**Who and why**
- Children from five who already build with our grooved blocks now want a figure that drives.
- The product is a small coding robot on wheels. The child builds it up into a snail with eyes and a tail, and programs it from a tablet by radio.

**What it must do**
- Drive at 0.3 m/s or more on fresh cells, and turn on the spot.
- Start, stop and reverse without tipping.
- Notice by touch when it drives into a wall.
- Follow a dark line 20 mm wide.
- Stop when the radio link drops.
- Run for 2 hours of play, driving half of the time, on household cells: 4.5 V, about 1.8 W while driving.

**What children do to it**
- They turn the wheels by hand against the drive; nothing may break.
- They press on the box with 20 N, anywhere.
- They take the wheels off and refit them without tools.

**Limits**
- Built figure: at most 190 mm long, 130 mm wide and 165 mm high, to fit the storage tray.
- At most 280 g with cells.
- Indoors, on hard floors and tables.
- EN 71-1 and EN 62115. Cells are reached only with a tool, and opening leaves no loose small parts.

**Fits our blocks**
- 15 mm grid, with half steps of 7.5 mm.
- Groove: round channel 4 mm across, axis 2.2 mm under the face, mouth 3 mm.
- Tenon: 4.09 mm across on a 2.8 mm neck, held by friction.

**Volume and cost**
- 20,000 a year.
- Factory cost of €20 at most, without cells.

**Who makes it**
- We are a construction-toy maker with our own toolroom, plastics and rubber presses, printing, packing and hand assembly. Regular suppliers cover electronics, wire and sheet metal, turned and cast parts, film, textiles and standard hardware.

# The design

**1. Turning on the spot settles the wheels**
- A steered axle needs room to turn. Four driven wheels scrub sideways. I use two wheels, each with its own motor, and a 12 mm steel ball as third support.
- The axle lies 22.5 mm behind the box's front and the ball 58 mm behind the axle. With the cells over the ball's end, the ball carries about a quarter of the weight, so the centre of mass lies 58 × 0.25 = 14.5 mm behind the axle. An axle further back would leave less weight on the ball, and the nose would drop sooner in braking.
- The tall head still limits braking. I estimate that it tips at 0.4 g, so the firmware ramps every start, stop and reversal at 2.5 m/s² (0.25 g).

**2. A 60 mm box decides how the motors lie**
- Each gearbox takes 15.9 mm of width and each motor 18.6 mm. End to end they need 2 × (15.9 + 18.6) = 69 mm. The next grid width, 75 mm, would make the robot 130.2 mm wide, over the limit.
- The motors therefore lie side by side with their shafts pointing opposite ways, in a box 60 mm wide.

**3. From 18,000 rpm to walking pace**
- 0.3 m/s on a 52 mm tyre is 110 rpm. The motor turns at 16,600 rpm on the 4.15 V behind the protection diode.
- Three stages of 28:9 and one of 36:9 give 120.4 to 1: 138 rpm, or 0.375 m/s unloaded.
- A worm would need fewer gears, but at such a reduction it locks against a child's hand. Spur gears can be turned back.
- Each wheel carries 0.248 × 9.81 × 0.75 / 2 = 0.91 N, so even at a friction of 1 the tyre slips at 0.91 × 0.026 = 0.024 N m. The drive is rated at 0.04 N m and stalls at about 0.16 N m.

**4. A hand on the wheel**
- A spring presses the output gear onto four ridges of the axle's flange. It gives about 22 N, and 25 N as the gear rides up the 0.45 mm ridges. With 45° flanks, a friction of 0.2 and an effective radius of about 5 mm, that is 25 × 1.5 × 5 mm = 0.19 N m. That is just above the motor's stall, and it caps the load on the teeth.
- The last mesh then carries 0.2 / 0.009 = 22 N. It is 4.7 mm wide, against 2.4 and 1.5 mm for the lighter stages.

**5. The axle is moulded, for cost**
- A steel axle would be stronger, but its flange, ridges, clip groove and flat would all be machined. In acetal one shot forms them. It runs in plain polyamide bores, with no ball bearings.
- Worst case: 20 N on the box's edge above the axle puts 16.3 N on one wheel, about 17 N with the robot's weight. The tyre's middle is 17.1 mm outside the bearing. 17.2 × 17.1 / 6.05 mm³ = 49 MPa, against about 65 MPa at yield.
- A winged nut closes a slit collet on the axle, and a flat carries the torque. With the nut slack the wheel slides off.

**6. Three layers, because the bearings stick out**
- The bearings pass through both side walls, so a one-piece tub would need open slots from the bearings up to its top edge. A seam 7.5 mm up lets the drive unit drop into the bottom deck; the frame then arches over the bearings.
- The top deck has eleven grooves, one every 7.5 mm. Four screws from below clamp all three layers.

**7. Feeling a wall with less than a newton**
- At a friction of 0.4 the tyres push 2 × 0.91 × 0.4 = 0.7 N. The bumper must need less.
- Two light springs (0.19 N together) and two 0.15 N switches need about 0.5 N. Travel is 1.2 mm, and the switches close after 0.8 to 1.0 mm.
- The frame stops the bumper before the switches bottom, so hard knocks bypass them.
- A bumper as wide as the box would let a tyre touch first beyond about 13° off square. Its ends therefore reach out to 120 mm, past the 115 mm over the tyres. A knock on one end moves that end back 2 mm, and it still stands 7 mm ahead of the tyre.
- Such a knock rocks the bumper on its far hook and needs (0.1 × 39 + 0.1 × 8 + 0.15 × 43) / 83 = 0.13 N. At 45° off square, with a friction of 0.3 in the guides, that becomes 0.13 / 0.7 = 0.19 N. The near tyre carries 0.5 + 60 / 95.4 = 1.13 times the push, so it slips only at 0.91 × 0.4 / 1.13 = 0.32 N.
- A guide 19 mm long keeps the bumper level. The same two mouldings, without springs or switches, trim the rear and need no further tools.

**8. Cells, boards and leads**
- Three AA cells side by side need at least 43.5 mm. Behind the gearboxes there are 41.9 mm. A longer box would hold them, but at 23 g a cell the robot would reach 248 + 3 × 11.5 = 282.5 g before the longer shells are counted, over the limit. AAA cells fit, at 11.5 g each.
- Lips beside the contacts keep a reversed cell from touching. Captive screws hold the lid.
- The main board lies above the cells. A second board behind the front wall carries the bumper switches, the power switch and the line sensor. The line receivers are 16.8 mm apart, so a 20 mm line covers both.
- Two wires from each motor and one seven-core cable run over the motors to plugs. None crosses a moving joint.
- The power switch cuts the motor supply whatever the controller does.
- There are no wheel encoders, which saves cost. Distance is set by run time.

**9. The snail**
- Head, nose, cap, stalks, eyes and tail slide into grooves. The stalks are 64.5 mm long, and the figure is 146 mm high. Stalks of 85 mm would exceed the tray's 165 mm.
- The cap's tongue ends 1.1 mm behind the pressed bumper, so the bumper touches first when the robot meets a wall squarely.
- The tail stands on the sixth groove and is 72 mm long. On the last groove and 88 mm long, it would reach 49 mm past the rear bumper and meet a wall first. Here it ends 3 mm short of that bumper, which leaves room for a travel of 1.2 mm.

**Making**
- At 20,000 a year, 49 moulded plastic pieces a robot pay for their tools. Printing or machining them would not meet €20.
- Box, lid, ball cup, bumpers and face plate: ABS, injection moulded. The cup and the bumper halves are joined with solvent cement.
- Gears: polyamide and acetal in turn, so that no two of one plastic mesh.
- Gear cases and covers, blocks, rims and nuts: polyamide. Tail: polypropylene, slotted to flex.
- Tyres: EPDM, compression moulded. Labels: die-cut PVC film.
- Springs are coiled; boards are placed and reflowed, then their switches are soldered in.
- Bought: motors, switches, ball, gear pins, clips, screws, inserts, contacts and plugs.

**Assembly and service**
1. Fit output gear, spring and clip to each axle. Close the gear cases over the motors; add pinions, pins, gears, axles and covers.
2. Set inserts and contacts in the bottom deck. Lower in the drive unit, sensor board and main board; solder two contact tabs and plug in the leads.
3. Lower the frame, drop in bumpers and springs, close the top deck and drive four screws.
4. Put the ball on its seat in the lid and cement on its cup. Fit cells and lid. The child adds the wheels and the figure.
- Two screws open the lid for new cells. Four more open the box.

**Check against the brief**
- Size: met, 121 × 120 × 146 mm against 190 × 130 × 165 mm.
- Mass: met, at an estimated 248 g against 280 g. The longer box, rear switches and finger guards asked for below may together add 32 g at most.
- Speed: met by calculation, 0.375 m/s unloaded, and 0.375 × (1 − 0.024 / 0.16) = 0.32 m/s even where the tyres begin to slip.
- Turning on the spot: met, as each wheel has its own reversible motor and the ball rolls any way.
- Tipping: to be tested; 0.25 g against an estimated 0.4 g.
- Walls: met by calculation head on, 0.5 N against 0.7 N, and in force up to 45° off square, 0.19 N against 0.32 N at the bumper's end. That the switch always closes on such a knock isn't shown, for its margin can vanish (next point). Flatter grazes, which push the bumper mostly sideways: to be tested. Missed in reverse: the rear bumper has no switches. Before release it must get springs and switches of its own, for which the box must grow by one 15 mm step. Still to be worked out are the switches' board and its lead to the main board, the guides and spring pockets at the rear of the frame, and the balance over the ball. The model has none of this yet. Obstacles lower than 24 mm pass under the bumper.
- Switch margin: head on, the levers go only 0.2 to 0.4 mm past their switching point. A knock on one end moves the near lever 2 × 43 / 83 = 1.04 mm, only 0.04 to 0.24 mm past it, and the frame is set to the switches within 0.1 mm. At worst the switch thus stays 0.1 − 0.04 = 0.06 mm short of closing. The bumper's ends must get more travel, or the switches must close earlier; the parts that set the frame to the board need close control as well.
- Line following, programming from the tablet and stopping on a lost link: to be tested.
- 4.5 V: met, 3 × 1.5 V. 1.8 W and 2 hours: to be tested.
- Wheels turned by hand: the clutch slips at about 0.2 N m by calculation; slip torque and life to be tested.
- 20 N on the box: the axle's round section holds by calculation, at 49 MPa. The sharp shoulder of its flat is a notch outside that sum; it needs a radius and its own check; bearings, rims, shells, lid and the bumper's ends to be tested.
- Wheels off without tools: to be tested with children. The nut needs only fingers, but it sits in a gap of about 8 mm between box and tyre, and the bumper's end stands across the front of that gap.
- Blocks: met on top, with 4 mm channels 2.2 mm down, 3 mm mouths and 7.5 mm steps. The grooves in the sides are closed and those in the underside stop short, so they take no tenon; whether they must is still to be asked of the buyer.
- Hard floors: met. The ball's cup clears the floor by only 2.9 mm, so deep carpet stops it. Tables are as smooth, but nothing yet stops the robot at their edge; whether the line sensor can do so has to be worked out.
- EN 71-1 and EN 62115: to be tested. The lid needs a tool and keeps its screws. The gap between each tyre and the bumper's end narrows to 3.5 mm, or 1.5 mm with that end pressed, and could pinch a finger, with 0.16 / 0.026 = 6 N at the motor's stall. The ends need a guard that keeps fingers out.
- €20: not costed; parts, tools and hand assembly must be priced before any tool is ordered. The moulded axle and bearings, the shared bumper tools and the missing encoders serve it.
- Distance drifts as the cells run down, for there are no encoders. This stays open: the buyer must say how exact a programmed move has to be, and encoders may have to be added.

design.py (build123d, millimetres) builds the pieces and their assembly, and ends with product, the parts list, where each made piece names the folder of its shop programs. Its other words: bodies: what moves as one, the first standing still; joins: how the copies of a body hold; joints: a tree, each at 0 in the pose drawn; stops: copies that meet at the end of a range; couples: gears, screws, belts and cables; followers: pushed along until they touch; rolls: how it runs on the floor; springs: their two ends; cables: drawn only; order: each copy with the way it comes from, and how far; show: about six seconds of the product at work; along: threaded on before the wire is fixed; yearly: how many are made in a year; spec: the ratings, loads, sizes and flows of such a product; turn: leaves its place by turning; drives: what moves each axis. Part 1 of 2:

FILE: design.py
"""Two-wheel coding robot: a closed drive box, and a snail figure of grooved building blocks on top."""
import math
from functools import cache

from build123d import *


# ---------------------------------------------------------------- block system
GRID = 15
GROOVE_D, GROOVE_MOUTH, GROOVE_IN = 4, 3, 2.2  # round channel, its mouth, its axis under the face
PRESS, GRIP = 0.04, 0.09  # shafts, and tenons and pegs, are this much larger than their seats; the tools hold tenons and grooves to 0.03
TENON_NECK, TENON_L = 2.8, 4
PIN_W, PIN_R, PIN_L, PIN_BARBS = 3.4, 0.6, 6.6, 3  # square shank of the tenon pin
STRETCH = 0.03  # of the tyres on their rims
CEMENT = 0.02  # a side, in the solvent joints of ABS
DRAFT = 0.5
WALL, RIB = 1.5, 1.2
EDGE_R, BLOCK_R, LEAD_IN = 0.4, 0.7, 0.35

# ---------------------------------------------------------------- drive box (origin: middle of its lower front edge)
WIDTH, LENGTH, HEIGHT = 4 * GRID, 6 * GRID, 2 * GRID
GROUND = 17  # under the box
DECK = GRID / 2
SEAM_Z = HEIGHT - DECK
CEILING = 24.4
SEAM_W = 0.3
GROOVE_YS = [DECK * k for k in range(1, 12)]
END_SLOT_Y, END_SLOT_W, END_SLOT_H = 2.1, 1.2, 3
WINDOWS = [(1.8, 3.6), (5.6, 9.4), (11.8, 18.2), (20.6, 24.4), (26.4, 28.2)]  # in the decks' ends, from the centre line
WINDOW_H, WINDOW_IN = 2.5, 4.2
SIDE_GROOVE_YS = [DECK + GRID * k for k in range(6)]
SIDE_GROOVE_D, SIDE_GROOVE_IN, SIDE_BOSS_R = 3.6, 1.4, 2.9  # the decks shut these grooves at both ends, so they take no tenon
INNER_X = WIDTH / 2 - WALL
RAIL_X, RAIL_Z = 25.5, 5.3  # thick edge of the bottom deck
EDGE_GROOVE_X = 26.7  # the grooves of the underside end here, at the gear trough and the lid, and take no tenon
END_WALL = 2.4
TAB_YS, TAB_L, TAB_T, TAB_H = (30, 60, 75), 8.8, 1, 1.5  # tabs that set the decks to the frame
REGISTER_L = 9.3  # the bottom deck's front and middle tabs set the frame, and with it the bumper's stop, to the switches within 0.1
FIT = 0.1
BELLY_Y, BELLY_Z = 11.4, -1  # inside of the trough under the gears
SCREW_D, SCREW_L, SCREW_POINT, HEAD_D, HEAD_H = 2.2, 8, 1.76, 4.2, 1.8
PILOT_D, CLEAR_D, BOSS_D = 1.8, 2.5, 4.8
TOWER_D, TOWER_BORE = 6.8, 4.6
BOX_SCREWS = [(s * x, y) for x, y in ((5.9, 14), (17.8, 85.4)) for s in (1, -1)]
LAMP_AT, WELL_D = (-14, 71.25), 5.7  # the round well in the deck; nothing stands in it, so tenons slide past
WELL_Z, LAMP_HOLE = CEILING + RIB, 1.6  # the status lamp shines through its floor

# ---------------------------------------------------------------- battery bay
CELL_D, CELL_L, CELL_PITCH, CELL_Z = 10.3, 44.3, 10.8, 7  # IEC R03 (AAA)
BAY_MID, BAY_X, BAY_HALF, BAY_Z = 65, 24.25, 16.3, 12.5
CELLS = [(s, (BAY_MID + k * CELL_PITCH, CELL_Z)) for k, s in ((-1, 1), (0, -1), (1, 1))]  # the side of its plus pole, its axis
CRADLE_X, CRADLE_D = 12, 10.6
MARK_X, MARK_L, MARK_W, MARK_DEPTH = 17, 4, 1, 0.3  # plus and minus in the roof
BAY_Y0, BAY_Y1 = BAY_MID - BAY_HALF, BAY_MID + BAY_HALF
LID_GAP, LID_X, LID_TAB_X, LID_END = 0.2, 25, 14, 88.8
LID_Y0, LID_Y1 = BAY_Y0 - RIB + LID_GAP, BAY_Y1 + RIB - LID_GAP
HOOK_X, HOOK_W = 5, 4.6
LID_SCREWS = [(x, 85.4) for x in (10.6, -10.6)]
LID_SCREW_D, LID_SCREW_L, LID_THREAD_L, LID_NECK_D = 3, 10, 4.5, 2  # captive screws to DIN 7964
LID_BOSS_D, LID_BOSS_H, LID_WEB = 6.4, 5, 1.8  # the web is tapped M3: the screw is run through it once, and its neck then turns free there
INSERT_D, INSERT_L = 4, 4  # flush with the lid's seat, so that the lid is clamped on brass
PLATE_T, PLATE_H, PLATE_W, PLATE_TAB, PLATE_SLOT = 0.3, 9, 7.6, 1.5, 0.6  # slide-in contacts, and the slots that they stand in
DIMPLE_D, DIMPLE_H, CONE_D, CONE_WIRE, CONE_PRESS = 4, 0.7, (4.8, 3), 0.4, 0.2  # their plus dimples and minus springs
PLATE_X = BAY_X - PLATE_T
PLUS_X = PLATE_X - DIMPLE_H
LIP_X, LIP_GAP = PLUS_X - 0.5, 5.2  # the lips stand proud of the dimples: a cell's pip passes between them, its flat end doesn't
BRIDGE_W = PLATE_W + CELL_PITCH
CONTACTS = [(s, BAY_MID + s * k * CELL_PITCH, w) for k, w in ((-1, PLATE_W), (0.5, BRIDGE_W)) for s in (1, -1)]  # side, y, width: plus, minus, two bridges
PLATE_TABS = [(s * (PLATE_X + PLATE_T / 2), y) for s, y, _ in CONTACTS[:2]]
BALL_D, BALL_Y, BALL_PLAY, SEAT_D = 12, 80.5, 0.3, 8.4
BALL_Z = BALL_D / 2 - GROUND
CUP_D, CUP_LIP, CUP_MOUTH, SPIGOT_L = 15, 3.1, 11, 4

AXLE = (22.5, 9)  # y, z
MODULE, SHIFT, BACKLASH = 0.5, 0.45, 0.1
Z_PINION, Z_WHEEL, Z_OUTPUT = 9, 28, 36
ROOT_R = 0.4 * MODULE  # of the wheels, whose teeth the shift leaves thin
PINION_TIP_R, LONGER = 2.92, 0.08  # long teeth stay in mesh when the load has taken up the bearings' play
RATIO = (Z_WHEEL / Z_PINION) ** 3 * Z_OUTPUT / Z_PINION  # 120.4
STAGE, LAST_STAGE = MODULE * (Z_PINION + Z_WHEEL) / 2, MODULE * (Z_PINION + Z_OUTPUT) / 2


def polar(start, length, angle):
    return start[0] + length * math.cos(math.radians(angle)), start[1] + length * math.sin(math.radians(angle))


PIN_1 = polar(AXLE, LAST_STAGE, 33.5)
PIN_2 = polar(PIN_1, STAGE, -66)
MOTOR_AT = {1: polar(PIN_1, STAGE, 183), -1: polar(PIN_1, STAGE, -3)}  # left, right
MOTOR_D, MOTOR_FLATS, MOTOR_L, MOTOR_BOSS, MOTOR_SHAFT, MOTOR_SHAFT_L = 15.5, 12, 18.6, 4.8, 1.5, 5
TAG_IN, TAG_PITCH, TAG_L = 1.5, 5, 1.6
WIRE_D, CLIP_Z = 1, (18.3, 19.8)
GEAR_PIN_D, GEAR_PIN_L, GEAR_BORE = 1.5, 16, 1.62
GEAR_PINS = [(PIN_1, 9.5), (PIN_2, 8)]  # axis and inner end; the pins are shut in blind holes at both ends
CASE_X, CASE_WALL, CASE_RIM, COVER_T = 9.4, 2, 24, 1.3
CASE_Y0, CASE_Y1, CASE_TOP, CASE_R = 11.6, 45.7, CEILING - FIT, 3
CASE_SCREWS = [(14.3, 21.6), (44.9, 10.5)]
DOWELS, DOWEL_D, DOWEL_L, DOWEL_PLAY = [(22.5, 21.6), (42.7, 21.3)], 2.4, 6.5, 0.06  # they set the cover before it meets the gear pins
PILLARS, PILLAR_D, PEG_D, PEG_L = [(30.5, 6.5), (20.2, 2.3)], 4.4, 2.4, 3.3
GEAR_X, GEAR_STEP = CASE_X + CASE_WALL + FIT, 2.05  # first gear's inner end; from one gear to the next
FIRST_L, MIDDLE_L, THIRD_L, THRUST, THRUST_D, PIN_BOSS_D = 4, 4.9, 8, 0.3, 3.3, 3.6
WHEEL_W, THIRD_W, OUTPUT_W = 1.5, 2.4, 4.7  # each stage is as wide as the clutch's torque asks
OUTPUT_X = CASE_RIM - FIT - THRUST - OUTPUT_W
# Slip clutch: a spring presses the output gear onto ridges of the axle's flange. It ratchets at 0.2 N m, above the motor's stall.
FLANGE_D, FLANGE_X, WEB_X = 12.6, 22.4, 20.9  # the gear's web lies between the two
RIDGE_W, RIDGE_H, RIDGE_FLANK = 1.3, 0.45, 45
E_CLIP_X, E_CLIP_D, E_CLIP_GROOVE, E_CLIP_T = 14, 7, 3.2, 0.6  # DIN 6799
CLUTCH_SPRING = dict(wire=0.8, outer=6.2, active_coils=3.5, free_length=9.3, fitted_length=round(WEB_X - E_CLIP_X - E_CLIP_T, 2))
AXLE_D, JOURNAL_D, AXLE_PLAY, HUB_PLAY = 3.95, 2.95, 0.15, 0.1
AXLE_X0, SHOULDER_X, AXLE_X1, FLAT_DEPTH = 9.8, 13.2, 53, 0.6
SLIT_W, SLIT_L = 1, 3.8
BEARING_D, BEARING_X = 7, 30.6

# ---------------------------------------------------------------- wheels (origin: middle of the tyre, +z outward)
TRACK, WHEEL_TURN = 95.4, 120
TYRE_R, TYRE_W, TREAD_DEPTH, TREAD_GAP, TREAD_BLOCKS = 26, 19.4, 0.8, 1.2, 24
FLANK_R, RING_R = TYRE_R - 3.2, 0.3  # a thin ring runs round each sidewall, where the tread ends
HOLLOW_R = 21.8  # the beads stretch by half to come off the mould's core ring
RIM_R, RIM_HALF, DISH_R, DISH_Z, BEAD_Z, BEAD_H = 15, 8.7, 12.4, -2.6, 6.2, 0.5
RIM_LIP, RIM_BEVEL = 0.7, 1.5  # the rim's edge, and the cone from it into the dish
RIM_WEB_Z = DISH_Z - (WALL + 0.3)  # inner face of the rim's web
THREAD_D, THREAD_PITCH, THREAD_Z = 8, 1, (RIM_WEB_Z, -10.5)  # M8 x 1, right up to the web, for fingers only
TAKE_UP = 1.5  # the wing nut can be screwed on so far after its cone has met the collet
NUT_THREAD_Z = tuple(z - TAKE_UP for z in THREAD_Z)
COLLET_Z, COLLET_ROOT, COLLET_R, COLLET_SLIT = -15, -11.2, (3.3, 2.75), 1  # the slits end short of the thread
COLLET_GRIP, SEAT_L = 0.02, 7.5  # only the collet's fingers touch the axle; the D-hole behind them slides on it
FLAT_X = TRACK / 2 + COLLET_ROOT  # the axle's flat ends in a shoulder, on which the rim stops
NUT_Z, NUT_D, NUT_FLANGE, WING_SPAN = -16, 11, 21, 21

# ---------------------------------------------------------------- bumpers
BUMPER_OUT, BUMPER_END, BUMPER_BACK, BUMPER_GAP = 15.5, 2.2, 0.25, 0.15
BUMPER_TRAVEL, BUMPER_ROCK = 1.2, 1.35  # straight back
REACH_XS, REACH_YS = (14, 60), (-12.5, -7)  # the bumper's ends reach past the tyres, and stay clear of them when pressed
KEY_Y, KEY_W, KEY_H = -8, 3, 10  # the halves are keyed and cemented into one bumper
TOP_NOTCH_W, TOP_NOTCH_YS, TOP_NOTCH_DEPTH = 4, (-10, -6.4), 2.5  # in the top, at the seam
REAR_BUMPER_Y = LENGTH + BUMPER_BACK + FIT
FRAME_FRONT, BUMPER_STOP = 1.6, 1.4  # the frame stands back behind the front bumper; its outer guides stop it before the switches bottom
TONGUE_XS, TONGUE_T, TONGUE_Z = (10.4, 23.3), 1.5, 16.6  # the long tongue keeps the bumper level, the hooked one keeps it in
TONGUE_PLAYS, TONGUE_END, HOOK_Y = (0.4, 0.15), 10.2, 5.6
PRONG_X, PRONG_W, PRONG_Y = 3.8, 2, -9  # prongs of the frame carry the bumper's nose, so that its guide is 19 long
PRONG_Z = SEAM_Z - BUMPER_GAP - TOP_NOTCH_DEPTH - RIB - FIT
GUIDE_Z = 15.3  # underside of the guides
RECESS_Y, RECESS_W = -0.8, 13.8  # the switches' levers lean on the floor of a recess in the bumper's back
SPRING_X, SPRING_Z, SPRING_Y = 15.5, 18.4, 7.75
BUMPER_SPRING = dict(wire=0.2, outer=3.4, active_coils=14, free_length=9.2, fitted_length=7.6)  # with both switches 0.5 N; the tyres push 0.7 N or more

# ---------------------------------------------------------------- boards
MAIN_Z, MAIN_T, MAIN_X, MAIN_Y0, MAIN_Y1 = 16.8, 1.6, 25.4, 51, 82.6
AERIAL_X, AERIAL_Y, NOTCH_X, NOTCH_Y = 5.3, 86.4, 14.6, 54.2
TONGUE_NOTCH = (3.6, 79.6)  # width and floor of the notches for the rear bumper's tongues
MAIN_TOP = MAIN_Z + MAIN_T
BOARD_SCREWS = [(-18.5, BAY_MID - CELL_PITCH / 2), (18.5, BAY_MID + CELL_PITCH / 2)]
BOARD_POSTS = [(-18.5, 78), (18.5, 56)]
TAB_SLOT = (0.8, 2)
SOCKET_Y, MOTOR_SOCKET_X = 55, 10.1
PH_SOCKET, PH_PLUG = (7.9, 6, 5.5), (5.8, 6.8, 4.2)  # JST PH, 2 poles: across, along the lead, high
SH_POLES, SH_SOCKET, SH_PLUG = 7, (9, 4.3, 2.9), (7.6, 5, 2)  # JST SH
PLUG_OUT = 2
SENSOR_SOCKET_Z = 14.2
SENSOR_Y, SENSOR_T, SENSOR_X, SENSOR_TOP = 7.95, 1.2, 24.5, GUIDE_Z - 0.3  # front face, thickness, half width, top edge
SWITCH_X, SWITCH_Z, SWITCH_DRILL = 14.5, 11.5, 1.4
SWITCH_L, SWITCH_H, SWITCH_T = 12.8, 6.5, 5.8  # subminiature microswitch: its case
SWITCH_BELOW, SWITCH_PITCH, SWITCH_HOLE = 1.5, 6.5, 2  # its mounting holes
SWITCH_PX, SWITCH_PD = -1.5, 1.6  # its plunger
LEVER_HINGE, LEVER_L, LEVER_W, LEVER_T = (-5.4, 5.3), 10.8, 3.2, 0.3  # its lever
LEVER_FREE, LEVER_REST, LEVER_END = 12.5, 9.3, 2  # slopes: free, against the bumper, fully pressed; it switches after 0.8 of the bumper's travel
SWITCH_TX, SWITCH_TERM_W, SWITCH_TERM_L, SWITCH_TERM_T = (-5.08, 0, 5.08), 1.2, 3.5, 0.5  # its terminals: common, make, break
IR_XS, IR_Z, IR_WINDOW = (-8.4, -2.8, 2.8, 8.4), 6.6, 4.4  # receiver, lamp, lamp, receiver; narrow beams, for they look down from the box's floor
POWER_AT, POWER_PINS, POWER_DRILL = (18.3, 4.5), (-2.5, 0, 2.5), 0.9  # slide switch on the sensor board; its slider stands out under the box
POWER_L, POWER_W, POWER_H = 8.5, 3.7, 3.5  # its body
SLIDER_L, SLIDER_W, SLIDER_OUT, SLIDER_TRAVEL = 2, 1.5, 4, 2

# ---------------------------------------------------------------- figure
TOP = GROUND + HEIGHT
HEAD_Y, FOOT_Y, MOUNT_Y = GROOVE_YS[0], GROOVE_YS[2], GROOVE_YS[5]  # the tail ends short of the rear bumper
FACE_T, FACE_R, LABEL_T = 2, 1.8, 0.2
WEDGE_LOW, FOOT_ANGLE, MOUNT_ANGLE = 4.2, 15, 30
STALK_D, STALK_L, STALK_Y, COLLAR, COLLAR_H = 5.9, 64.5, 18.2, 6.2, 1.8
CARRIER_H, EYE_Z, EYE_IN = 1.5 * GRID, GRID, 1.5
EYE_TYRE_D, EYE_TYRE_W, EYE_HUB_D, EYE_HUB_W, EYE_STAND, PUPIL_D = 32, 9, 22.6, 10.5, 2.5, 15
EYE_PROUD = 0.8  # of the hub, out of its tyre
EYE_RING_R, EYE_RING_STEP = 12.7, 0.15  # a fine step in the eye tyre's sides
CAP_BASE, CAP_REACH = 6.5, 20.7  # the tongue ends 1.1 behind the pressed bumper, so that the bumper meets a wall first
TAIL_END, TAIL_ARC, TAIL_BEND = 15, 42, 16  # straight ends, length and angle of the curve between
TAIL_FLOOR, TAIL_TOP, TAIL_H, TAIL_T, TAIL_SLOTS, TAIL_SLOT, TAIL_LINK = 13, 14.6, 5, 1.1, 10, 0.6, 2.6

LOW = (Align.CENTER, Align.CENTER, Align.MIN)
CUT = Mode.SUBTRACT


# ================================================================ shared features
def pads(plans, zs, taper=0, mode=Mode.ADD, corner=0, twin=False):
    """Rectangles (xs, ys) at the first z, extruded to the second; twin repeats them on the other side of x = 0."""
    with BuildSketch(Plane.XY.offset(zs[0])) as plan:
        for xs, ys in plans:
            with Locations(*[(s * sum(xs) / 2, sum(ys) / 2) for s in (1, -1)[:1 + twin]]):
                Rectangle(abs(xs[1] - xs[0]), abs(ys[1] - ys[0]))
        if corner:
            fillet(plan.vertices(), corner)
    return extrude(plan.sketch, amount=zs[1] - zs[0], taper=taper, mode=mode)


def pad(xs, ys, zs, taper=0, mode=Mode.ADD, corner=0, twin=False):
    return pads([(xs, ys)], zs, taper, mode, corner, twin)


def bosses(points, d, span, taper=0, mode=Mode.ADD, plane=Plane.XY):
    """Round bosses or holes, d across at the first end of their span along the plane's normal."""
    rise = span[1] - span[0]
    with BuildPart() as boss:
        with BuildSketch(Plane.XZ):
            far = d / 2 - abs(rise) * math.tan(math.radians(taper))
            Polygon((0, span[0]), (d / 2, span[0]), (far, span[1]), (0, span[1]), align=None)
        revolve(axis=Axis.Z)
    with Locations(*[plane.location * Pos(p) for p in points]):
        add(boss.part, mode=mode)


def lead_in(points, d, mouth, way, plane=Plane.XY):
    """Chamfers the mouths of holes that go that way along the plane's normal."""
    bosses(points, d + 2 * LEAD_IN, (mouth, mouth + way * (LEAD_IN + FIT)), 45, CUT, plane)


def both(half):
    return -half, half


def about(middle, size):
    return middle - size / 2, middle + size / 2


@cache
def groove(d=GROOVE_D, mouth=GROOVE_MOUTH, depth=GROOVE_IN):
    """Section of a groove in a face at y = 0 that looks along +y."""
    with BuildSketch() as section:
        with Locations((0, -depth)):
            Circle(d / 2)
        Rectangle(mouth, depth, align=(Align.CENTER, Align.MAX))
    return section.sketch


@cache
def tenon(length=TENON_L):
    """Hangs under z = 0 and slides along x."""
    with BuildPart() as part:
        with BuildSketch(Plane.YZ):
            add(groove(GROOVE_D + GRIP, TENON_NECK))
        extrude(amount=length / 2, both=True)
        chamfer([e for e in part.edges().filter_by(GeomType.CIRCLE) if e.radius > 1], 0.3)  # lead-in
    return part.part


@cache
def gear_outline(teeth):
    """Involute teeth, 20 degrees, the first on +x. Pinions are shifted outward and wheels inward by as much."""
    shift, pressure = SHIFT if teeth == Z_PINION else -SHIFT, math.radians(20)
    pitch = MODULE * teeth / 2
    base, root = pitch * math.cos(pressure), pitch + MODULE * (shift - 1.25) - LONGER
    tip = PINION_TIP_R if teeth == Z_PINION else pitch + MODULE * (shift + 1) + LONGER
    thick = MODULE * (math.pi / 2 + 2 * shift * math.tan(pressure)) - BACKLASH / 2

    def half_angle(r):
        roll = math.acos(min(base / r, 1))
        return math.degrees(thick / 2 / pitch + math.tan(pressure) - pressure - math.tan(roll) + roll)

    radii = [base + (tip - base) * t for t in (0, 0.45, 1)]
    with BuildSketch() as outline:
        with BuildLine():
            for k in range(teeth):
                middle, step = 360 * k / teeth, 360 / teeth
                rising, falling = ([polar((0, 0), r, middle + s * half_angle(r)) for r in radii] for s in (-1, 1))
                foot = half_angle(base) + step / 30
                ThreePointArc(rising)
                Line(rising[-1], falling[-1])
                ThreePointArc(falling)
                Polyline(falling[0], polar((0, 0), root, middle + foot), polar((0, 0), root, middle + step - foot), polar((0, 0), base, middle + step - half_angle(base)))
        make_face()
        if teeth != Z_PINION:
            fillet([v for v in outline.vertices() if math.hypot(v.X, v.Y) < root + FIT / 2], ROOT_R)
    return outline.sketch


def deck_ends(zs, depth):
    """The row of windows in each end of a deck."""
    pads([(xs, ys) for xs in WINDOWS for ys in ((-1, depth), (LENGTH - depth, LENGTH + 1))], zs, mode=CUT, twin=True)


def end_seams(zs):
    pads([(about(0, SEAM_W), about(y, 2 * SEAM_W)) for y in (0, LENGTH)], zs, mode=CUT)


def locating_tabs(root, seam, tip, lengths=(TAB_L,) * len(TAB_YS)):
    for outer, zs in ((INNER_X + WALL / 2, (root, seam)), (INNER_X - FIT, (root, tip))):
        pads([((INNER_X - FIT - TAB_T, outer), about(y, length)) for y, length in zip(TAB_YS, lengths)], zs, DRAFT, twin=True)


# ================================================================ drive box
@cache
def deck_grooves():
    with BuildSketch(Plane.YZ) as sections:
        with Locations(*[(y, HEIGHT) for y in GROOVE_YS]):
            add(groove())
    return sections.sketch


@cache
def edge_grooves():
    with BuildSketch(Plane.YZ) as sections:
        with Locations(*[(y, 0) for y in GROOVE_YS]):
            add(groove(), rotation=180)
        with Locations((END_SLOT_Y, END_SLOT_H / 2), (LENGTH - END_SLOT_Y, END_SLOT_H / 2)):
            Rectangle(END_SLOT_W, END_SLOT_H)
    return sections.sketch


def make_top_deck():
    cored = HEIGHT - WALL
    with BuildPart() as deck:
        pad(both(WIDTH / 2), (0, LENGTH), (SEAM_Z, HEIGHT), DRAFT, corner=EDGE_R)
        pad(both(INNER_X), (WINDOW_IN + RIB, LENGTH - WINDOW_IN - RIB), (SEAM_Z, CEILING), mode=CUT)
        pads([(both(INNER_X - RIB), about(y + DECK / 2, RIB)) for y in GROOVE_YS[:-1]], (CEILING, cored), 1, CUT)  # cored lands
        deck_ends((SEAM_Z, SEAM_Z + WINDOW_H), WINDOW_IN)
        bosses(BOX_SCREWS, BOSS_D + 0.2, (cored + FIT, DECK), DRAFT)
        bosses([LAMP_AT], WELL_D + 3, (CEILING, cored + FIT))
        # ribs over the bumper's long tongues and over its springs
        pad(about(TONGUE_XS[0], RIB), (WINDOW_IN + FIT, TONGUE_END + BUMPER_TRAVEL), (SEAM_Z, CEILING), -DRAFT, twin=True)
        pad(about(SPRING_X, RIB), (WINDOW_IN + FIT, SPRING_Y - 2 * FIT), (CEILING, SPRING_Z + BUMPER_SPRING["outer"] / 2 + 3 * FIT), DRAFT, twin=True)
        locating_tabs(CEILING, SEAM_Z, SEAM_Z - TAB_H)
        pads([(both(WIDTH), about(y, END_SLOT_W)) for y in (END_SLOT_Y, LENGTH - END_SLOT_Y)], (HEIGHT, HEIGHT - END_SLOT_H), mode=CUT)
        pad(about(0, SEAM_W), (0, LENGTH), (HEIGHT, HEIGHT - SEAM_W), mode=CUT)
        end_seams((SEAM_Z, HEIGHT))
        extrude(deck_grooves(), amount=WIDTH / 2, both=True, mode=CUT)
        bosses(BOX_SCREWS, PILOT_D, (DECK, DECK + SCREW_L), DRAFT, CUT)
        bosses([LAMP_AT], WELL_D, (HEIGHT, WELL_Z), DRAFT, CUT)
        bosses([LAMP_AT], LAMP_HOLE, (CEILING, WELL_Z), mode=CUT)
    return deck.part


def make_frame():
    pocket = BUMPER_SPRING["outer"] + 0.4
    fronts, rear = [(FRAME_FRONT + 1, TONGUE_END), (BUMPER_STOP, HOOK_Y)], (REAR_BUMPER_Y - HOOK_Y + 0.05, LENGTH - 1)
    guides = [(x, TONGUE_T + 2 * play, ys) for x, play, front in zip(TONGUE_XS, TONGUE_PLAYS, fronts) for ys in (front, rear)]
    with BuildPart() as frame:
        for z in (DECK, SEAM_Z):
            pad(both(WIDTH / 2), (FRAME_FRONT, LENGTH), (GUIDE_Z, z), DRAFT, corner=EDGE_R)
            pad(both(INNER_X), (FRAME_FRONT + WALL, LENGTH - WALL), (GUIDE_Z, z), -DRAFT, CUT)
        with BuildSketch(Plane.XY.offset(GUIDE_Z), mode=Mode.PRIVATE) as backs:  # walls behind the side grooves
            with Locations(*[(x, y) for x in both(WIDTH / 2 - SIDE_GROOVE_IN) for y in SIDE_GROOVE_YS]):
                Circle(SIDE_BOSS_R)
            Rectangle(WIDTH - 1, 2 * LENGTH, mode=Mode.INTERSECT)
        with BuildSketch(Plane.XY.offset(GUIDE_Z), mode=Mode.PRIVATE) as grooves:  # side grooves, and the seams between them
            for s in (1, -1):
                with Locations(*[(s * WIDTH / 2, y) for y in SIDE_GROOVE_YS]):
                    add(groove(SIDE_GROOVE_D, GROOVE_MOUTH, SIDE_GROOVE_IN), rotation=-90 * s)
                with Locations(*[(s * WIDTH / 2, y + DECK) for y in SIDE_GROOVE_YS[:-1]]):
                    Rectangle(2 * SEAM_W, SEAM_W)
        for z in (DECK, SEAM_Z):
            extrude(backs.sketch, amount=z - GUIDE_Z, taper=2 * DRAFT)
            extrude(grooves.sketch, amount=z - GUIDE_Z, taper=-DRAFT, mode=CUT)
        # guides and prongs of the bumpers, pockets of their springs (which also hold the sensor board down), windows of their switches
        pads([(about(x, slot + 2 * TAB_T), ys) for x, slot, ys in guides], (GUIDE_Z, SEAM_Z), DRAFT, twin=True)
        pads([(about(x, slot), (ys[0] - 2, ys[1] + 2)) for x, slot, ys in guides], (TONGUE_Z - FIT, SEAM_Z), -DRAFT, CUT, twin=True)
        pad(about(PRONG_X, PRONG_W), (PRONG_Y, FRAME_FRONT + 1), (GUIDE_Z, PRONG_Z), DRAFT, corner=EDGE_R, twin=True)
        pad(about(SPRING_X, pocket + 2 * RIB), (FRAME_FRONT + 1, SPRING_Y + RIB), (GUIDE_Z, SEAM_Z), DRAFT, twin=True)
        pad(about(SPRING_X, pocket), (0, SPRING_Y), (SPRING_Z - pocket / 2 + FIT, SEAM_Z), -DRAFT, CUT, twin=True)
        pad(about(SWITCH_X, SWITCH_L + 0.6), (0, 2 * END_WALL), (SWITCH_Z + SWITCH_T / 2 + 0.3, DECK), -DRAFT, CUT, twin=True)
        with BuildSketch(Plane.YZ):  # arches over the axle bearings
            with Locations(AXLE):
                Circle(BEARING_D / 2 + FIT)
                Trapezoid(BEARING_D + 1, AXLE[1], 87.5, align=(Align.CENTER, Align.MAX))
        extrude(amount=WIDTH, both=True, mode=CUT)
    return frame.part


def tab_holes():
    """In the bay's roof, over the slots of the two end contacts."""
    with BuildPart() as holes:
        pads([(about(x - math.copysign(FIT, x), TAB_T), about(y, PLATE_TAB + 0.6)) for x, y in PLATE_TABS], (CELL_Z + PLATE_H / 2, MAIN_Z))
    return holes.part


def make_bottom_deck():
    """Only its edge shows."""
    front, rear, step = BAY_Y0 - RIB, BAY_Y1 + RIB, WALL + RIB
    ahead, behind = SENSOR_Y - 2 * FIT, SENSOR_Y + SENSOR_T  # the switches press the sensor board back, so its play lies ahead of it
    point = MAIN_TOP - SCREW_L + SCREW_POINT - 0.6
    with BuildPart() as deck:
        pad(both(WIDTH / 2), (0, LENGTH), (DECK, 0), DRAFT, corner=EDGE_R)
        pad(both(RAIL_X + RIB), (BELLY_Y - RIB, front), (0, BELLY_Z - RIB), 3)
        pad(both(INNER_X), (END_WALL, LENGTH - END_WALL), (DECK, RAIL_Z), DRAFT, CUT)
        pad(both(RAIL_X), (END_WALL, LENGTH - END_WALL), (DECK, WALL), DRAFT, CUT)
        pad(both(RAIL_X), (BELLY_Y, front - RIB), (DECK, BELLY_Z), DRAFT, CUT)
        deck_ends((DECK, DECK - WINDOW_H), END_WALL + FIT)
        # battery bay, and the rebate of its lid
        pad(both(BAY_X + RIB + FIT), (front, rear), (WALL, BAY_Z + RIB), DRAFT)
        pads([(both(RAIL_X), (front - RIB, rear + RIB)), (both(LID_TAB_X + LID_GAP + RIB), (rear, LENGTH - END_WALL))], (WALL, step))
        bosses(LID_SCREWS, 2 * INSERT_D + 0.2, (WALL, WALL + INSERT_L + 0.5), DRAFT)
        pad(both(LIP_X), (BAY_Y0, BAY_Y1), (WALL, BAY_Z), DRAFT, CUT)
        pad(about(CRADLE_X, RIB), (BAY_Y0 - 0.5, BAY_Y1 + 0.5), (BAY_Z, CELL_Z + 2.5), DRAFT, twin=True)
        bosses([(BAY_MID + k * CELL_PITCH, CELL_Z) for k in (-1, 0, 1)], CRADLE_D, both(CRADLE_X + RIB), mode=CUT, plane=Plane.YZ)
        pads([(both(LID_X + LID_GAP), (front, rear)), (both(LID_TAB_X + LID_GAP), (rear, LID_END + LID_GAP))], (0, WALL), mode=CUT)
        pad(about(HOOK_X, HOOK_W + 2 * LID_GAP), (front - RIB, BAY_Y0 + FIT), (WALL, step + 0.3), mode=CUT, twin=True)
        bosses(LID_SCREWS, INSERT_D, (WALL, WALL + INSERT_L + 0.5), mode=CUT)
        # slots of the contacts, windows in their lips, and the marks of the cells' poles
        pads([((s * (BAY_X - PLATE_SLOT), s * (BAY_X + FIT)), about(y, w + 3 * FIT)) for s, y, w in CONTACTS], (WALL, CELL_Z + PLATE_H / 2), DRAFT, CUT)
        pads([((s * (LIP_X - 1), s * PLATE_X), about(y, w - PLATE_W + LIP_GAP)) for s, y, w in CONTACTS], (WALL, CELL_Z + LIP_GAP / 2), DRAFT, CUT)
        add(tab_holes(), mode=CUT)
        strokes = [(about(x, MARK_L), about(y, MARK_W)) for _, (y, _) in CELLS for x in both(MARK_X)]
        pads(strokes + [(about(s * MARK_X, MARK_W), about(y, MARK_L)) for s, (y, _) in CELLS], (BAY_Z, BAY_Z + MARK_DEPTH), mode=CUT)
        # posts of the main board; the screw posts reach down between the cells
        bosses(BOARD_SCREWS, BOSS_D, (BAY_Z + RIB, MAIN_Z), DRAFT)
        bosses(BOARD_SCREWS, BOSS_D, (BAY_Z, BAY_Z - 3.3), 29.5)
        bosses(BOARD_SCREWS, PILOT_D, (MAIN_Z, point), mode=CUT)
        bosses(BOARD_SCREWS, PILOT_D, (point, point - SCREW_POINT), 19, CUT)
        bosses(BOARD_POSTS, 2.4, (BAY_Z + RIB, MAIN_Z), DRAFT)
        # screw towers
        bosses(BOX_SCREWS[:2], TOWER_D, (BELLY_Z, DECK), DRAFT)
        bosses(BOX_SCREWS[2:], TOWER_D, (WALL, DECK), DRAFT)
        bosses(BOX_SCREWS, TOWER_BORE + 0.15, (BELLY_Z - RIB, DECK - WALL), DRAFT, CUT)
        bosses(BOX_SCREWS, CLEAR_D, (0, DECK), mode=CUT)
        # slots of the sensor board, and ribs behind it; slot of the power switch; windows of the line sensor, and screens between them
        pad((SENSOR_X - 1.5, RAIL_X + FIT), (ahead - RIB, behind + RIB), (WALL, DECK - FIT), DRAFT, twin=True)
        pad((SENSOR_X - 2, SENSOR_X + 2 * FIT), (ahead, behind), (WALL, DECK), -DRAFT, CUT, twin=True)
        pad(about(SWITCH_X + SWITCH_TX[0] / 2, RIB + 0.2), (behind, CASE_Y0 - FIT), (WALL, SWITCH_Z + 2), DRAFT, twin=True)
        pad(about(POWER_AT[0], SLIDER_L + SLIDER_TRAVEL + 1), about(SENSOR_Y - POWER_W / 2, SLIDER_W + 1), (0, WALL), mode=CUT, corner=EDGE_R)
        pads([(about(x, IR_WINDOW), (SENSOR_Y - IR_WINDOW - FIT, SENSOR_Y)) for x in IR_XS], (0, WALL), mode=CUT)
        pad(about(sum(IR_XS[2:]) / 2, TAB_T), (END_WALL - FIT, ahead), (WALL, DECK - WINDOW_H - FIT), DRAFT, twin=True)
        # the edge
        locating_tabs(RAIL_Z, DECK, DECK + TAB_H, (REGISTER_L, REGISTER_L, TAB_L))
        chamfer(deck.edges().filter_by(Axis.X).filter_by_position(Axis.Z, *about(DECK + TAB_H, FIT)), LEAD_IN)  # the tabs' ends
        end_seams((0, DECK))
        for s in (1, -1):
            bosses([AXLE], BEARING_D + 2 * FIT, (s * RAIL_X, s * WIDTH), mode=CUT, plane=Plane.YZ)
            extrude(Pos(s * EDGE_GROOVE_X, 0, 0) * edge_grooves(), amount=s * DECK, mode=CUT)
    return deck.part


def make_battery_lid():
    """Under the box."""
    seat_z = BALL_Z + BALL_D / 2
    with BuildPart() as lid:
        pad(both(LID_X), (LID_Y0, LID_Y1), (0, WALL), corner=EDGE_R)
        pad(both(LID_TAB_X), (LID_Y1 - 1, LID_END), (0, WALL), corner=EDGE_R)
        pad(about(HOOK_X, HOOK_W), (LID_Y0 - RIB, LID_Y0 + 2), (WALL, WALL + RIB), twin=True)
        bosses(LID_SCREWS, LID_BOSS_D, (0, -LID_BOSS_H), DRAFT)
        bosses(LID_SCREWS, LID_SCREW_D + 0.5, (WALL, LID_WEB - LID_BOSS_H), DRAFT, CUT)  # takes the whole thread of the loosened screw
        bosses(LID_SCREWS, LID_SCREW_D, (0, -LID_BOSS_H), mode=CUT)
        bosses([(0, BALL_Y)], BALL_D + 2 * (BALL_PLAY - CEMENT), (0, -SPIGOT_L), DRAFT)  # spigot of the cup
        bosses([(0, BALL_Y)], BALL_D + 2 * (BALL_PLAY - TAB_T), (0, -SPIGOT_L), -DRAFT, CUT)
        bosses([(0, BALL_Y)], SEAT_D, (0, seat_z - 1.5), DRAFT)  # ring seat, which centres the ball
        bosses([(0, BALL_Y)], SEAT_D - 2 * RIB, (seat_z - 2, 0), DRAFT, CUT)
        with Locations((0, BALL_Y, BALL_Z)):
            Sphere(BALL_D / 2 + 0.04, mode=CUT)
    return lid.part


def make_ball_cup():
    """Keeps the ball on its seat, 0.15 clear at the lip."""
    bore, lip, knee = BALL_D / 2 + BALL_PLAY, BALL_Z - CUP_LIP, BALL_Z - 1.2
    with BuildPart() as cup:
        with BuildSketch(Plane.XZ):
            Polygon((bore + 0.3, 0), (bore, -0.3), (bore - 0.11, knee), (CUP_MOUTH / 2, lip + 0.35), (CUP_MOUTH / 2, lip), (CUP_D / 2 - 1, lip),
                    (CUP_D / 2 - 0.15, knee), (CUP_D / 2, 0), align=None)
        revolve(axis=Axis.Z)
    return cup.part


def make_ball():
    with BuildPart() as ball:
        Sphere(BALL_D / 2)
    return ball.part


def bumper_half():
    """The half at +x of the front, in the box's coordinates."""
    low, high, end = DECK + BUMPER_GAP, SEAM_Z - BUMPER_GAP, WIDTH / 2
    bow = (end ** 2 + (BUMPER_OUT - BUMPER_END) ** 2) / (2 * (BUMPER_OUT - BUMPER_END))
    with BuildPart() as half:
        with BuildSketch(Plane.XY.offset(low)) as plan:
            with Locations((0, bow - BUMPER_OUT)):
                Circle(bow)
            with Locations((CEMENT, BUMPER_BACK)):
                Rectangle(end - CEMENT, 2 * GRID, align=(Align.MIN, Align.MAX), mode=Mode.INTERSECT)
            fillet(plan.vertices().group_by(Axis.X)[-1], 0.6)
        extrude(amount=high - low, taper=DRAFT)
        with BuildSketch(Plane.XY.offset(low)) as room:  # hollow from below
            with Locations((0, bow - BUMPER_OUT)):
                Circle(bow - WALL)
            with Locations((CEMENT + WALL, BUMPER_BACK - WALL)):
                Rectangle(end, 2 * GRID, align=(Align.MIN, Align.MAX), mode=Mode.INTERSECT)
            fillet(room.vertices(), 0.8)
        extrude(amount=high - low - WALL - 0.3, taper=DRAFT, mode=CUT)
        # the end in front of the tyre, hollow from below too
        pad(REACH_XS, REACH_YS, (low, high), DRAFT, corner=1)
        pad((REACH_XS[0] - 1, REACH_XS[1] - WALL), (REACH_YS[0] + WALL, REACH_YS[1] - WALL), (low, high - WALL - 0.3), DRAFT, CUT)
        pad((1, TOP_NOTCH_W + RIB), (TOP_NOTCH_YS[0] - RIB, TOP_NOTCH_YS[1] + RIB), (high - 1, PRONG_Z + FIT), DRAFT)  # rides on the prong
        pad((0, TOP_NOTCH_W), TOP_NOTCH_YS, (high, high - TOP_NOTCH_DEPTH), mode=CUT)  # notch and shallow slot in the top
        pad((TOP_NOTCH_W, GRID), (-9.5, -6.8), (high, high - 0.6), mode=CUT)
        # way of the prong; recess for the switch, with a ramp that meets its lever; tongues and hook
        pad(about(PRONG_X, PRONG_W + 1), (-2 * WALL, 1), (low, PRONG_Z + 0.5), DRAFT, CUT)
        pad(about(SWITCH_X, RECESS_W + 2 * RIB), (RECESS_Y - RIB - FIT, -FIT), (high - 1, low), DRAFT)
        pad(about(SWITCH_X, RECESS_W), (RECESS_Y, 1), (low, GUIDE_Z), DRAFT, CUT)
        pad(about(SWITCH_X, RECESS_W), (RECESS_Y - 0.6, 1), (low, low + 2), 20, CUT)
        pads([(about(x, TONGUE_T), (-FIT, end)) for x, end in zip(TONGUE_XS, (TONGUE_END, HOOK_Y + RIB / 2))], (TONGUE_Z, high), DRAFT)
        pad(about(TONGUE_XS[1], TONGUE_T + 2 * TAB_T), (HOOK_Y, HOOK_Y + RIB), (TONGUE_Z, high), DRAFT)
    return half.part


def key_slot():
    low = DECK + BUMPER_GAP
    with BuildPart() as slot:
        pad((-WALL - 0.8, 0.8), about(KEY_Y, KEY_W + 2 * CEMENT), (low, low + KEY_H + FIT), 3)
    return slot.part


def make_left_bumper():
    low = DECK + BUMPER_GAP
    with BuildPart() as half:
        add(bumper_half())
        pad((-WALL - 0.4, RIB), about(KEY_Y, KEY_W), (low, low + KEY_H), 3)
    return half.part


def make_right_bumper():
    with BuildPart() as half:
        mirror(bumper_half(), about=Plane.YZ)
        add(key_slot(), mode=CUT)
    return half.part


def coil_spring(sizes):
    with BuildPart() as spring:
        Cylinder(sizes["outer"] / 2, sizes["fitted_length"], align=LOW)
        Hole(sizes["outer"] / 2 - sizes["wire"])
    return spring.part


def make_bumper_spring():
    return coil_spring(BUMPER_SPRING)


@cache
def case_outline(inset=0):
    """Of a gear case and its cover, or of the room inside, which is open to the trough below."""
    with BuildSketch(Plane.YZ) as outline:
        with Locations((CASE_Y0 + inset, CASE_TOP - inset)):
            Rectangle(CASE_Y1 - CASE_Y0 - 2 * inset, CASE_TOP - BELLY_Z, align=(Align.MIN, Align.MAX))
        fillet(outline.vertices().group_by(Axis.Y)[-1], CASE_R - inset)
        with Locations(*CASE_SCREWS, *DOWELS):
            Circle(BOSS_D / 2 - FIT, mode=CUT if inset else Mode.ADD)
        with Locations((CASE_Y0, SWITCH_Z + 0.2)):  # clears the terminals of the bumper switches
            Rectangle(0.6, 2.2, mode=CUT)
    return outline.sketch


def case_room():
    with BuildPart() as room:
        extrude(Pos(CASE_RIM, 0, 0) * case_outline(RIB), amount=CASE_X + CASE_WALL - CASE_RIM, taper=DRAFT)
    return room.part


def case_relief():
    """Under the walls, which rise from the rim at 3 degrees for the steel that shuts on them."""
    with BuildPart() as relief:
        with BuildSketch(Plane.XZ):
            Polygon((CASE_RIM, BELLY_Z), polar((CASE_RIM, BELLY_Z), GRID, 177), (CASE_X - 1, BELLY_Z - 3), (CASE_RIM, BELLY_Z - 3), align=None)
        extrude(amount=-LENGTH)
    return relief.part


def gear_case(side):
    """Drawn at +x; side is the wheel that it drives."""
    floor, (motor_y, motor_z) = CASE_X + CASE_WALL, MOTOR_AT[side]
    on_side = dict(plane=Plane.YZ)
    with BuildPart() as case:
        extrude(Pos(CASE_RIM, 0, 0) * case_outline(), amount=CASE_X - CASE_RIM, taper=DRAFT)
        add([case_room(), case_relief()], mode=CUT)
        bosses(CASE_SCREWS, PILOT_D, (CASE_RIM, CASE_RIM - 9), DRAFT, CUT, **on_side)
        with BuildSketch(Plane.YZ.offset(CASE_RIM)) as seats:  # a hole for one dowel, a slot for the other
            with Locations(DOWELS[0]):
                Circle(DOWEL_D / 2)
            with Locations(DOWELS[1]):
                SlotOverall(DOWEL_D + 0.3, DOWEL_D)
        extrude(seats.sketch, amount=-DOWEL_L - 2.5, taper=DRAFT, mode=CUT)
        bosses([AXLE], JOURNAL_D + 1.95, (floor, SHOULDER_X - 2 * FIT), DRAFT, **on_side)
        bosses([PIN_2], THRUST_D, (floor, GEAR_X + GEAR_STEP - FIT), DRAFT, **on_side)
        bosses([AXLE], JOURNAL_D + AXLE_PLAY, (CASE_X, SHOULDER_X), -DRAFT, CUT, **on_side)
        for (at, x), mouth in zip(GEAR_PINS, (floor, GEAR_X + GEAR_STEP - FIT)):
            bosses([at], THRUST_D + FIT, (CASE_X, x - 1), DRAFT, **on_side)
            bosses([at], GEAR_PIN_D - 0.03, (x, CASE_RIM), mode=CUT, **on_side)
            lead_in([at], GEAR_PIN_D - 0.03, mouth, -1, **on_side)
        bosses(MOTOR_AT.values(), MOTOR_BOSS + 0.05, (CASE_X, floor), mode=CUT, **on_side)
        flat = motor_y + side * (MOTOR_FLATS / 2 + 0.05)  # a rib on the motor's flat takes its torque
        pad((CASE_X - 3, CASE_X), (flat, flat + side * RIB), about(motor_z, 9))
        leads = MOTOR_AT[-side][0] - side * (MOTOR_FLATS / 2 + TAG_L)  # a clip takes the pull off the other motor's tags
        with BuildSketch(Plane.YZ.offset(CASE_X)) as jaws:
            with Locations(*[(y, sum(CLIP_Z) / 2) for y in about(leads, WIRE_D + TAB_T)]):
                Rectangle(TAB_T, CLIP_Z[1] - CLIP_Z[0])
        extrude(jaws.sketch, amount=-4.2, taper=DRAFT)
        bosses(PILLARS, PILLAR_D, (CASE_X, 0), DRAFT, **on_side)
        if side > 0:
            bosses(PILLARS, PEG_D + GRIP, (0, 0.4 - PEG_L), **on_side)
            bosses(PILLARS, PEG_D + GRIP, (0.4 - PEG_L, -PEG_L), 35, **on_side)
        else:
            with BuildSketch(Plane.YZ) as sockets:  # six flats, which the pegs crush
                with Locations(*PILLARS):
                    RegularPolygon(PEG_D / 2, 6, major_radius=False)
            extrude(sockets.sketch, amount=PEG_L + 0.4, mode=CUT)
    return case.part


def make_left_gear_case():
    return gear_case(1)


def make_right_gear_case():
    with BuildPart() as case:
        mirror(gear_case(-1), about=Plane.YZ)
    return case.part

def make_left_gear_cover():
    outside, on_side = CASE_RIM + COVER_T, dict(plane=Plane.YZ)
    mouths = GEAR_X + 2 * GEAR_STEP + THIRD_L + FIT, GEAR_X + GEAR_STEP + MIDDLE_L + 2 * FIT  # of the pins' holes: the gears' thrust faces
    with BuildPart() as cover:
        extrude(Pos(CASE_RIM, 0, 0) * case_outline(), amount=COVER_T)
        bosses([AXLE], BEARING_D, (outside, BEARING_X), DRAFT, **on_side)
        bosses([PIN_1], 2 * PINION_TIP_R, (CASE_RIM, CASE_RIM + THRUST), mode=CUT, **on_side)  # clears the gear's gate mark
        bosses([PIN_1], THRUST_D, (outside, mouths[0]), **on_side)
        bosses([PIN_1], PIN_BOSS_D, (outside, outside + 1.7), DRAFT, **on_side)
        bosses([PIN_2], PIN_BOSS_D, (CASE_RIM, mouths[1]), DRAFT, **on_side)
        bosses(DOWELS, DOWEL_D - DOWEL_PLAY, (CASE_RIM, CASE_RIM - DOWEL_L), DRAFT, **on_side)
        chamfer(cover.edges().group_by(Axis.X)[0], LEAD_IN)
        bosses([AXLE], AXLE_D + AXLE_PLAY, (BEARING_X, CASE_RIM), -DRAFT, CUT, **on_side)
        lead_in([AXLE], AXLE_D + AXLE_PLAY, CASE_RIM, 1, **on_side)
        for (at, x), mouth in zip(GEAR_PINS, mouths):
            bosses([at], GEAR_PIN_D + 0.08, (GEAR_X, x + GEAR_PIN_L + 0.5), mode=CUT, **on_side)
            lead_in([at], GEAR_PIN_D + 0.08, mouth, 1, **on_side)
        bosses(CASE_SCREWS, CLEAR_D, (CASE_RIM, outside), mode=CUT, **on_side)
    return cover.part


def make_right_gear_cover():
    with BuildPart() as cover:
        mirror(make_left_gear_cover(), about=Plane.YZ)
    return cover.part


def make_pinion():
    with BuildPart() as pinion:
        extrude(gear_outline(Z_PINION), amount=WHEEL_W + THRUST)
        bosses([(0, 0)], MOTOR_SHAFT - PRESS, (0, WHEEL_W + THRUST), mode=CUT)
        bosses([(0, 0)], MOTOR_SHAFT + 0.5, (0, 0.3), 45, CUT)
    return pinion.part


def compound_gear(length, width):
    with BuildPart() as gear:
        bosses([(0, 0)], THRUST_D, (0, THRUST))
        extrude(Pos(0, 0, THRUST) * gear_outline(Z_WHEEL), amount=width)
        extrude(Pos(0, 0, THRUST + width) * gear_outline(Z_PINION), amount=length - THRUST - width)
        with BuildSketch(Plane.XY.offset(THRUST)):  # the web is thinner than the rim
            Circle(MODULE * Z_WHEEL / 2 - 2.2)
            Circle(THRUST_D / 2, mode=CUT)
        extrude(amount=width / 4, mode=CUT)
        Hole(GEAR_BORE / 2)
        lead_in([(0, 0)], GEAR_BORE, 0, 1)
    return gear.part


def make_first_gear():
    return compound_gear(FIRST_L, WHEEL_W)


def make_middle_gear():
    """The same teeth in polyamide, so that no two gears of one plastic run together."""
    return compound_gear(MIDDLE_L, WHEEL_W)


def make_third_gear():
    return compound_gear(THIRD_L, THIRD_W)


def ridges(z, d):
    """The clutch's cross of ridges, d across; it hangs under z."""
    with BuildPart() as cross:
        with BuildSketch(Plane.XY.offset(z + FIT)) as plan:
            Rectangle(2 * d, RIDGE_W + 2 * FIT)
            Rectangle(RIDGE_W + 2 * FIT, 2 * d)
        extrude(plan.sketch, amount=-RIDGE_H - FIT, taper=90 - RIDGE_FLANK)
        bosses([(0, 0)], d, about(z, 2), mode=Mode.INTERSECT)
    return cross.part


def make_output_gear():
    """It turns free on the axle, but for the grooves in its web."""
    inner, outer, recess = WEB_X - OUTPUT_X, FLANGE_X - OUTPUT_X, FLANGE_D + 2 * AXLE_PLAY
    with BuildPart() as gear:
        extrude(gear_outline(Z_OUTPUT), amount=OUTPUT_W)
        bosses([(0, 0)], recess, (inner, 0), -1, CUT)
        bosses([(0, 0)], recess, (outer, OUTPUT_W), -1, CUT)
        add(ridges(outer, recess), mode=CUT)
        Hole((AXLE_D + HUB_PLAY) / 2)
        lead_in([(0, 0)], AXLE_D + HUB_PLAY, outer, -1)
    return gear.part


def make_axle():
    """Its z is the box's x. The flange bears on the gear cover when a wheel is pulled off."""
    r, journal, neck, flange, back = AXLE_D / 2, JOURNAL_D / 2, E_CLIP_GROOVE / 2, FLANGE_D / 2, CASE_RIM - FIT
    groove_end = E_CLIP_X + E_CLIP_T + 0.05
    with BuildPart() as axle:
        with BuildSketch(Plane.XZ):
            Polygon((0, AXLE_X0), (journal - LEAD_IN, AXLE_X0), (journal, AXLE_X0 + LEAD_IN), (journal, SHOULDER_X), (r, SHOULDER_X),
                    (r, E_CLIP_X), (neck, E_CLIP_X), (neck, groove_end), (r, groove_end),
                    (r, FLANGE_X), (flange, FLANGE_X + FIT / 2), (flange, back - THRUST - FIT / 2), (BEARING_D / 2, back - THRUST), (BEARING_D / 2, back),
                    (r, back), (r, AXLE_X1 - 0.6), (r - 0.6, AXLE_X1), (0, AXLE_X1), align=None)
        revolve(axis=Axis.Z)
        add(ridges(FLANGE_X, FLANGE_D))
        pad(both(AXLE_D), (r - FLAT_DEPTH, AXLE_D), (FLAT_X, AXLE_X1), mode=CUT)
        pad(both(AXLE_D), about(0, SLIT_W), (AXLE_X1 - SLIT_L, AXLE_X1), mode=CUT)
    return axle.part


def make_clutch_spring():
    return coil_spring(CLUTCH_SPRING)


def make_e_clip():
    with BuildPart() as clip:
        with BuildSketch():
            Circle(E_CLIP_D / 2)
            Circle(E_CLIP_GROOVE / 2, mode=CUT)
            Rectangle(E_CLIP_D, 2.7, align=(Align.MIN, Align.CENTER), mode=CUT)
        extrude(amount=E_CLIP_T)
    return clip.part


def make_gear_pin():
    with BuildPart() as pin:
        Cylinder(GEAR_PIN_D / 2, GEAR_PIN_L, align=LOW)
        chamfer(pin.edges().filter_by(GeomType.CIRCLE), 0.15)
    return pin.part


def make_motor():
    """Front face on z = 0; the solder tags stand on the flat at +x."""
    with BuildPart() as motor:
        with BuildSketch():
            Circle(MOTOR_D / 2)
            Rectangle(MOTOR_FLATS, MOTOR_D + 1, mode=Mode.INTERSECT)
        extrude(amount=-MOTOR_L)
        chamfer(motor.edges().group_by(Axis.Z)[-1], 0.4)
        bosses([(0, 0)], MOTOR_BOSS, (-MOTOR_L - 1.2, 1.6))
        bosses([(0, 0)], MOTOR_SHAFT + 0.04, (-MOTOR_L, 1.6), mode=CUT)
        for s in (1, -1):
            pad((MOTOR_FLATS / 2, MOTOR_FLATS / 2 + TAG_L), about(s * TAG_PITCH / 2, 1.2), about(TAG_IN - MOTOR_L, 0.3))
    return motor.part


def make_motor_shaft():
    with BuildPart() as shaft:
        bosses([(0, 0)], MOTOR_SHAFT, (0.05 - MOTOR_L, MOTOR_SHAFT_L))
        chamfer(shaft.edges().sort_by(Axis.Z)[-1], 0.15)
        with BuildSketch(Plane.XY.offset(MOTOR_SHAFT_L - 1)):  # straight knurl under the pinion
            Polygon(*[polar((0, 0), MOTOR_SHAFT / 2 + (-1) ** k * 0.025, 18 * k) for k in range(20)], align=None)
        extrude(amount=-1.4)
    return shaft.part


def pan_head_screw(d, length, tip_d, point, head_d, head_h):
    rim, crown = (head_d / 2, head_h / 2), (head_d / 3, head_h)
    with BuildPart() as screw:
        with BuildSketch(Plane.XZ):
            with BuildLine():
                Polyline(crown, (0, head_h), (0, -length), (tip_d / 2, -length), (d / 2, point - length), (d / 2, 0), (head_d / 2, 0), rim)
                RadiusArc(rim, crown, -1)
            make_face()
        revolve(axis=Axis.Z)
        with BuildSketch(Plane.XY.offset(head_h)):
            Rectangle(d, 0.5)
            Rectangle(0.5, d)
        extrude(amount=-1, mode=CUT)
    return screw.part


def make_screw():
    return pan_head_screw(SCREW_D, SCREW_L, 0.4, SCREW_POINT, HEAD_D, HEAD_H)


def make_lid_screw():
    neck = 0, LID_THREAD_L - LID_SCREW_L
    with BuildPart() as screw:
        add(pan_head_screw(LID_SCREW_D, LID_SCREW_L, 2.3, 0.36, 5.6, 2.4))
        bosses([(0, 0)], LID_SCREW_D + 1, neck, mode=CUT)
        bosses([(0, 0)], LID_NECK_D, neck)
    return screw.part


def make_insert():
    with BuildPart() as insert:
        bosses([(0, 0)], INSERT_D, (0, -INSERT_L))
        Hole(LID_SCREW_D / 2)
    return insert.part


# ================================================================ wheels
def tyre_body(down=0):
    """The smooth tyre, its tread taken down so far."""
    side, crown = TYRE_W / 2, TYRE_R - down
    shoulder, flank, bead = (crown - 0.7, side - 2), (FLANK_R, side), (RIM_R * (1 - STRETCH), RIM_HALF - 0.2)
    with BuildPart() as body:
        with BuildSketch(Plane.XZ):
            with BuildLine():
                ThreePointArc((shoulder[0], -shoulder[1]), (crown, 0), shoulder)
                for s in (1, -1):
                    start, end = (shoulder[0], s * shoulder[1]), (flank[0], s * flank[1])
                    Line(start, end) if down else RadiusArc(start, end, -s * 2.8)
                    Polyline(end, (RIM_R + 3, s * side), (RIM_R, s * (RIM_HALF + 0.2)), (bead[0], s * bead[1]))
                Line(bead, (bead[0], -bead[1]))
            make_face()
        revolve(axis=Axis.Z)
    return body.part


def tyre_room():
    """Inside the carcass."""
    with BuildPart() as room:
        with BuildSketch(Plane.XZ) as section:
            half = [(RIM_R - 1, BEAD_Z), (RIM_R + 1.5, BEAD_Z), (RIM_R + 3.5, TYRE_W / 2 - 2.2), (HOLLOW_R - 0.6, TYRE_W / 2 - 2.2), (HOLLOW_R, BEAD_Z + 0.5)]
            Polygon(*[(r, -z) for r, z in half], *half[::-1], align=None)
        revolve(axis=Axis.Z)
    return room.part


@cache
def make_tyre():
    """A zigzag centre rib between two staggered rows of pointed shoulder blocks."""
    pitch, outer = 2 * math.pi * (TYRE_R - 1) / TREAD_BLOCKS, tyre_body()
    tip, corner, blunt, on_tread = 3.6, 5.2, 0.9, Plane.YZ.offset(TYRE_R - 3.4)
    wide = (pitch - TREAD_GAP) / 2
    with BuildPart() as block:
        with BuildSketch(on_tread):
            Polygon((-blunt, tip), (blunt, tip), (wide, corner), (wide, TYRE_W / 2 - 0.4), (-wide, TYRE_W / 2 - 0.4), (-wide, corner), align=None)
        extrude(amount=4)
        add(outer, mode=Mode.INTERSECT)
    with BuildPart() as notch:
        with BuildSketch(on_tread):
            Polygon((-blunt - 0.2, tip - TREAD_GAP), (blunt + 0.2, tip - TREAD_GAP), (wide, corner - TREAD_GAP - 0.1), (wide, corner), (-wide, corner), (-wide, corner - TREAD_GAP - 0.1), align=None)
        extrude(amount=4)
    places = [Rot(0, 0, 180 * (k + 0.5) / TREAD_BLOCKS) * Rot(180 * (k % 2), 0, 0) for k in range(2 * TREAD_BLOCKS)]
    with BuildPart() as tyre:
        add(outer)
        pad(both(2 * TYRE_R), both(2 * TYRE_R), both(corner - TREAD_GAP - 0.2), mode=Mode.INTERSECT)
        with Locations(*places):
            add(notch.part, mode=CUT)
        add(tyre_body(TREAD_DEPTH))
        with Locations(*places):
            add(block.part)
        with Locations(*[(0, 0, z) for z in both(TYRE_W / 2 - FIT)]):
            Torus(FLANK_R - RING_R - FIT, RING_R)
        add(tyre_room(), mode=CUT)
    return tyre.part
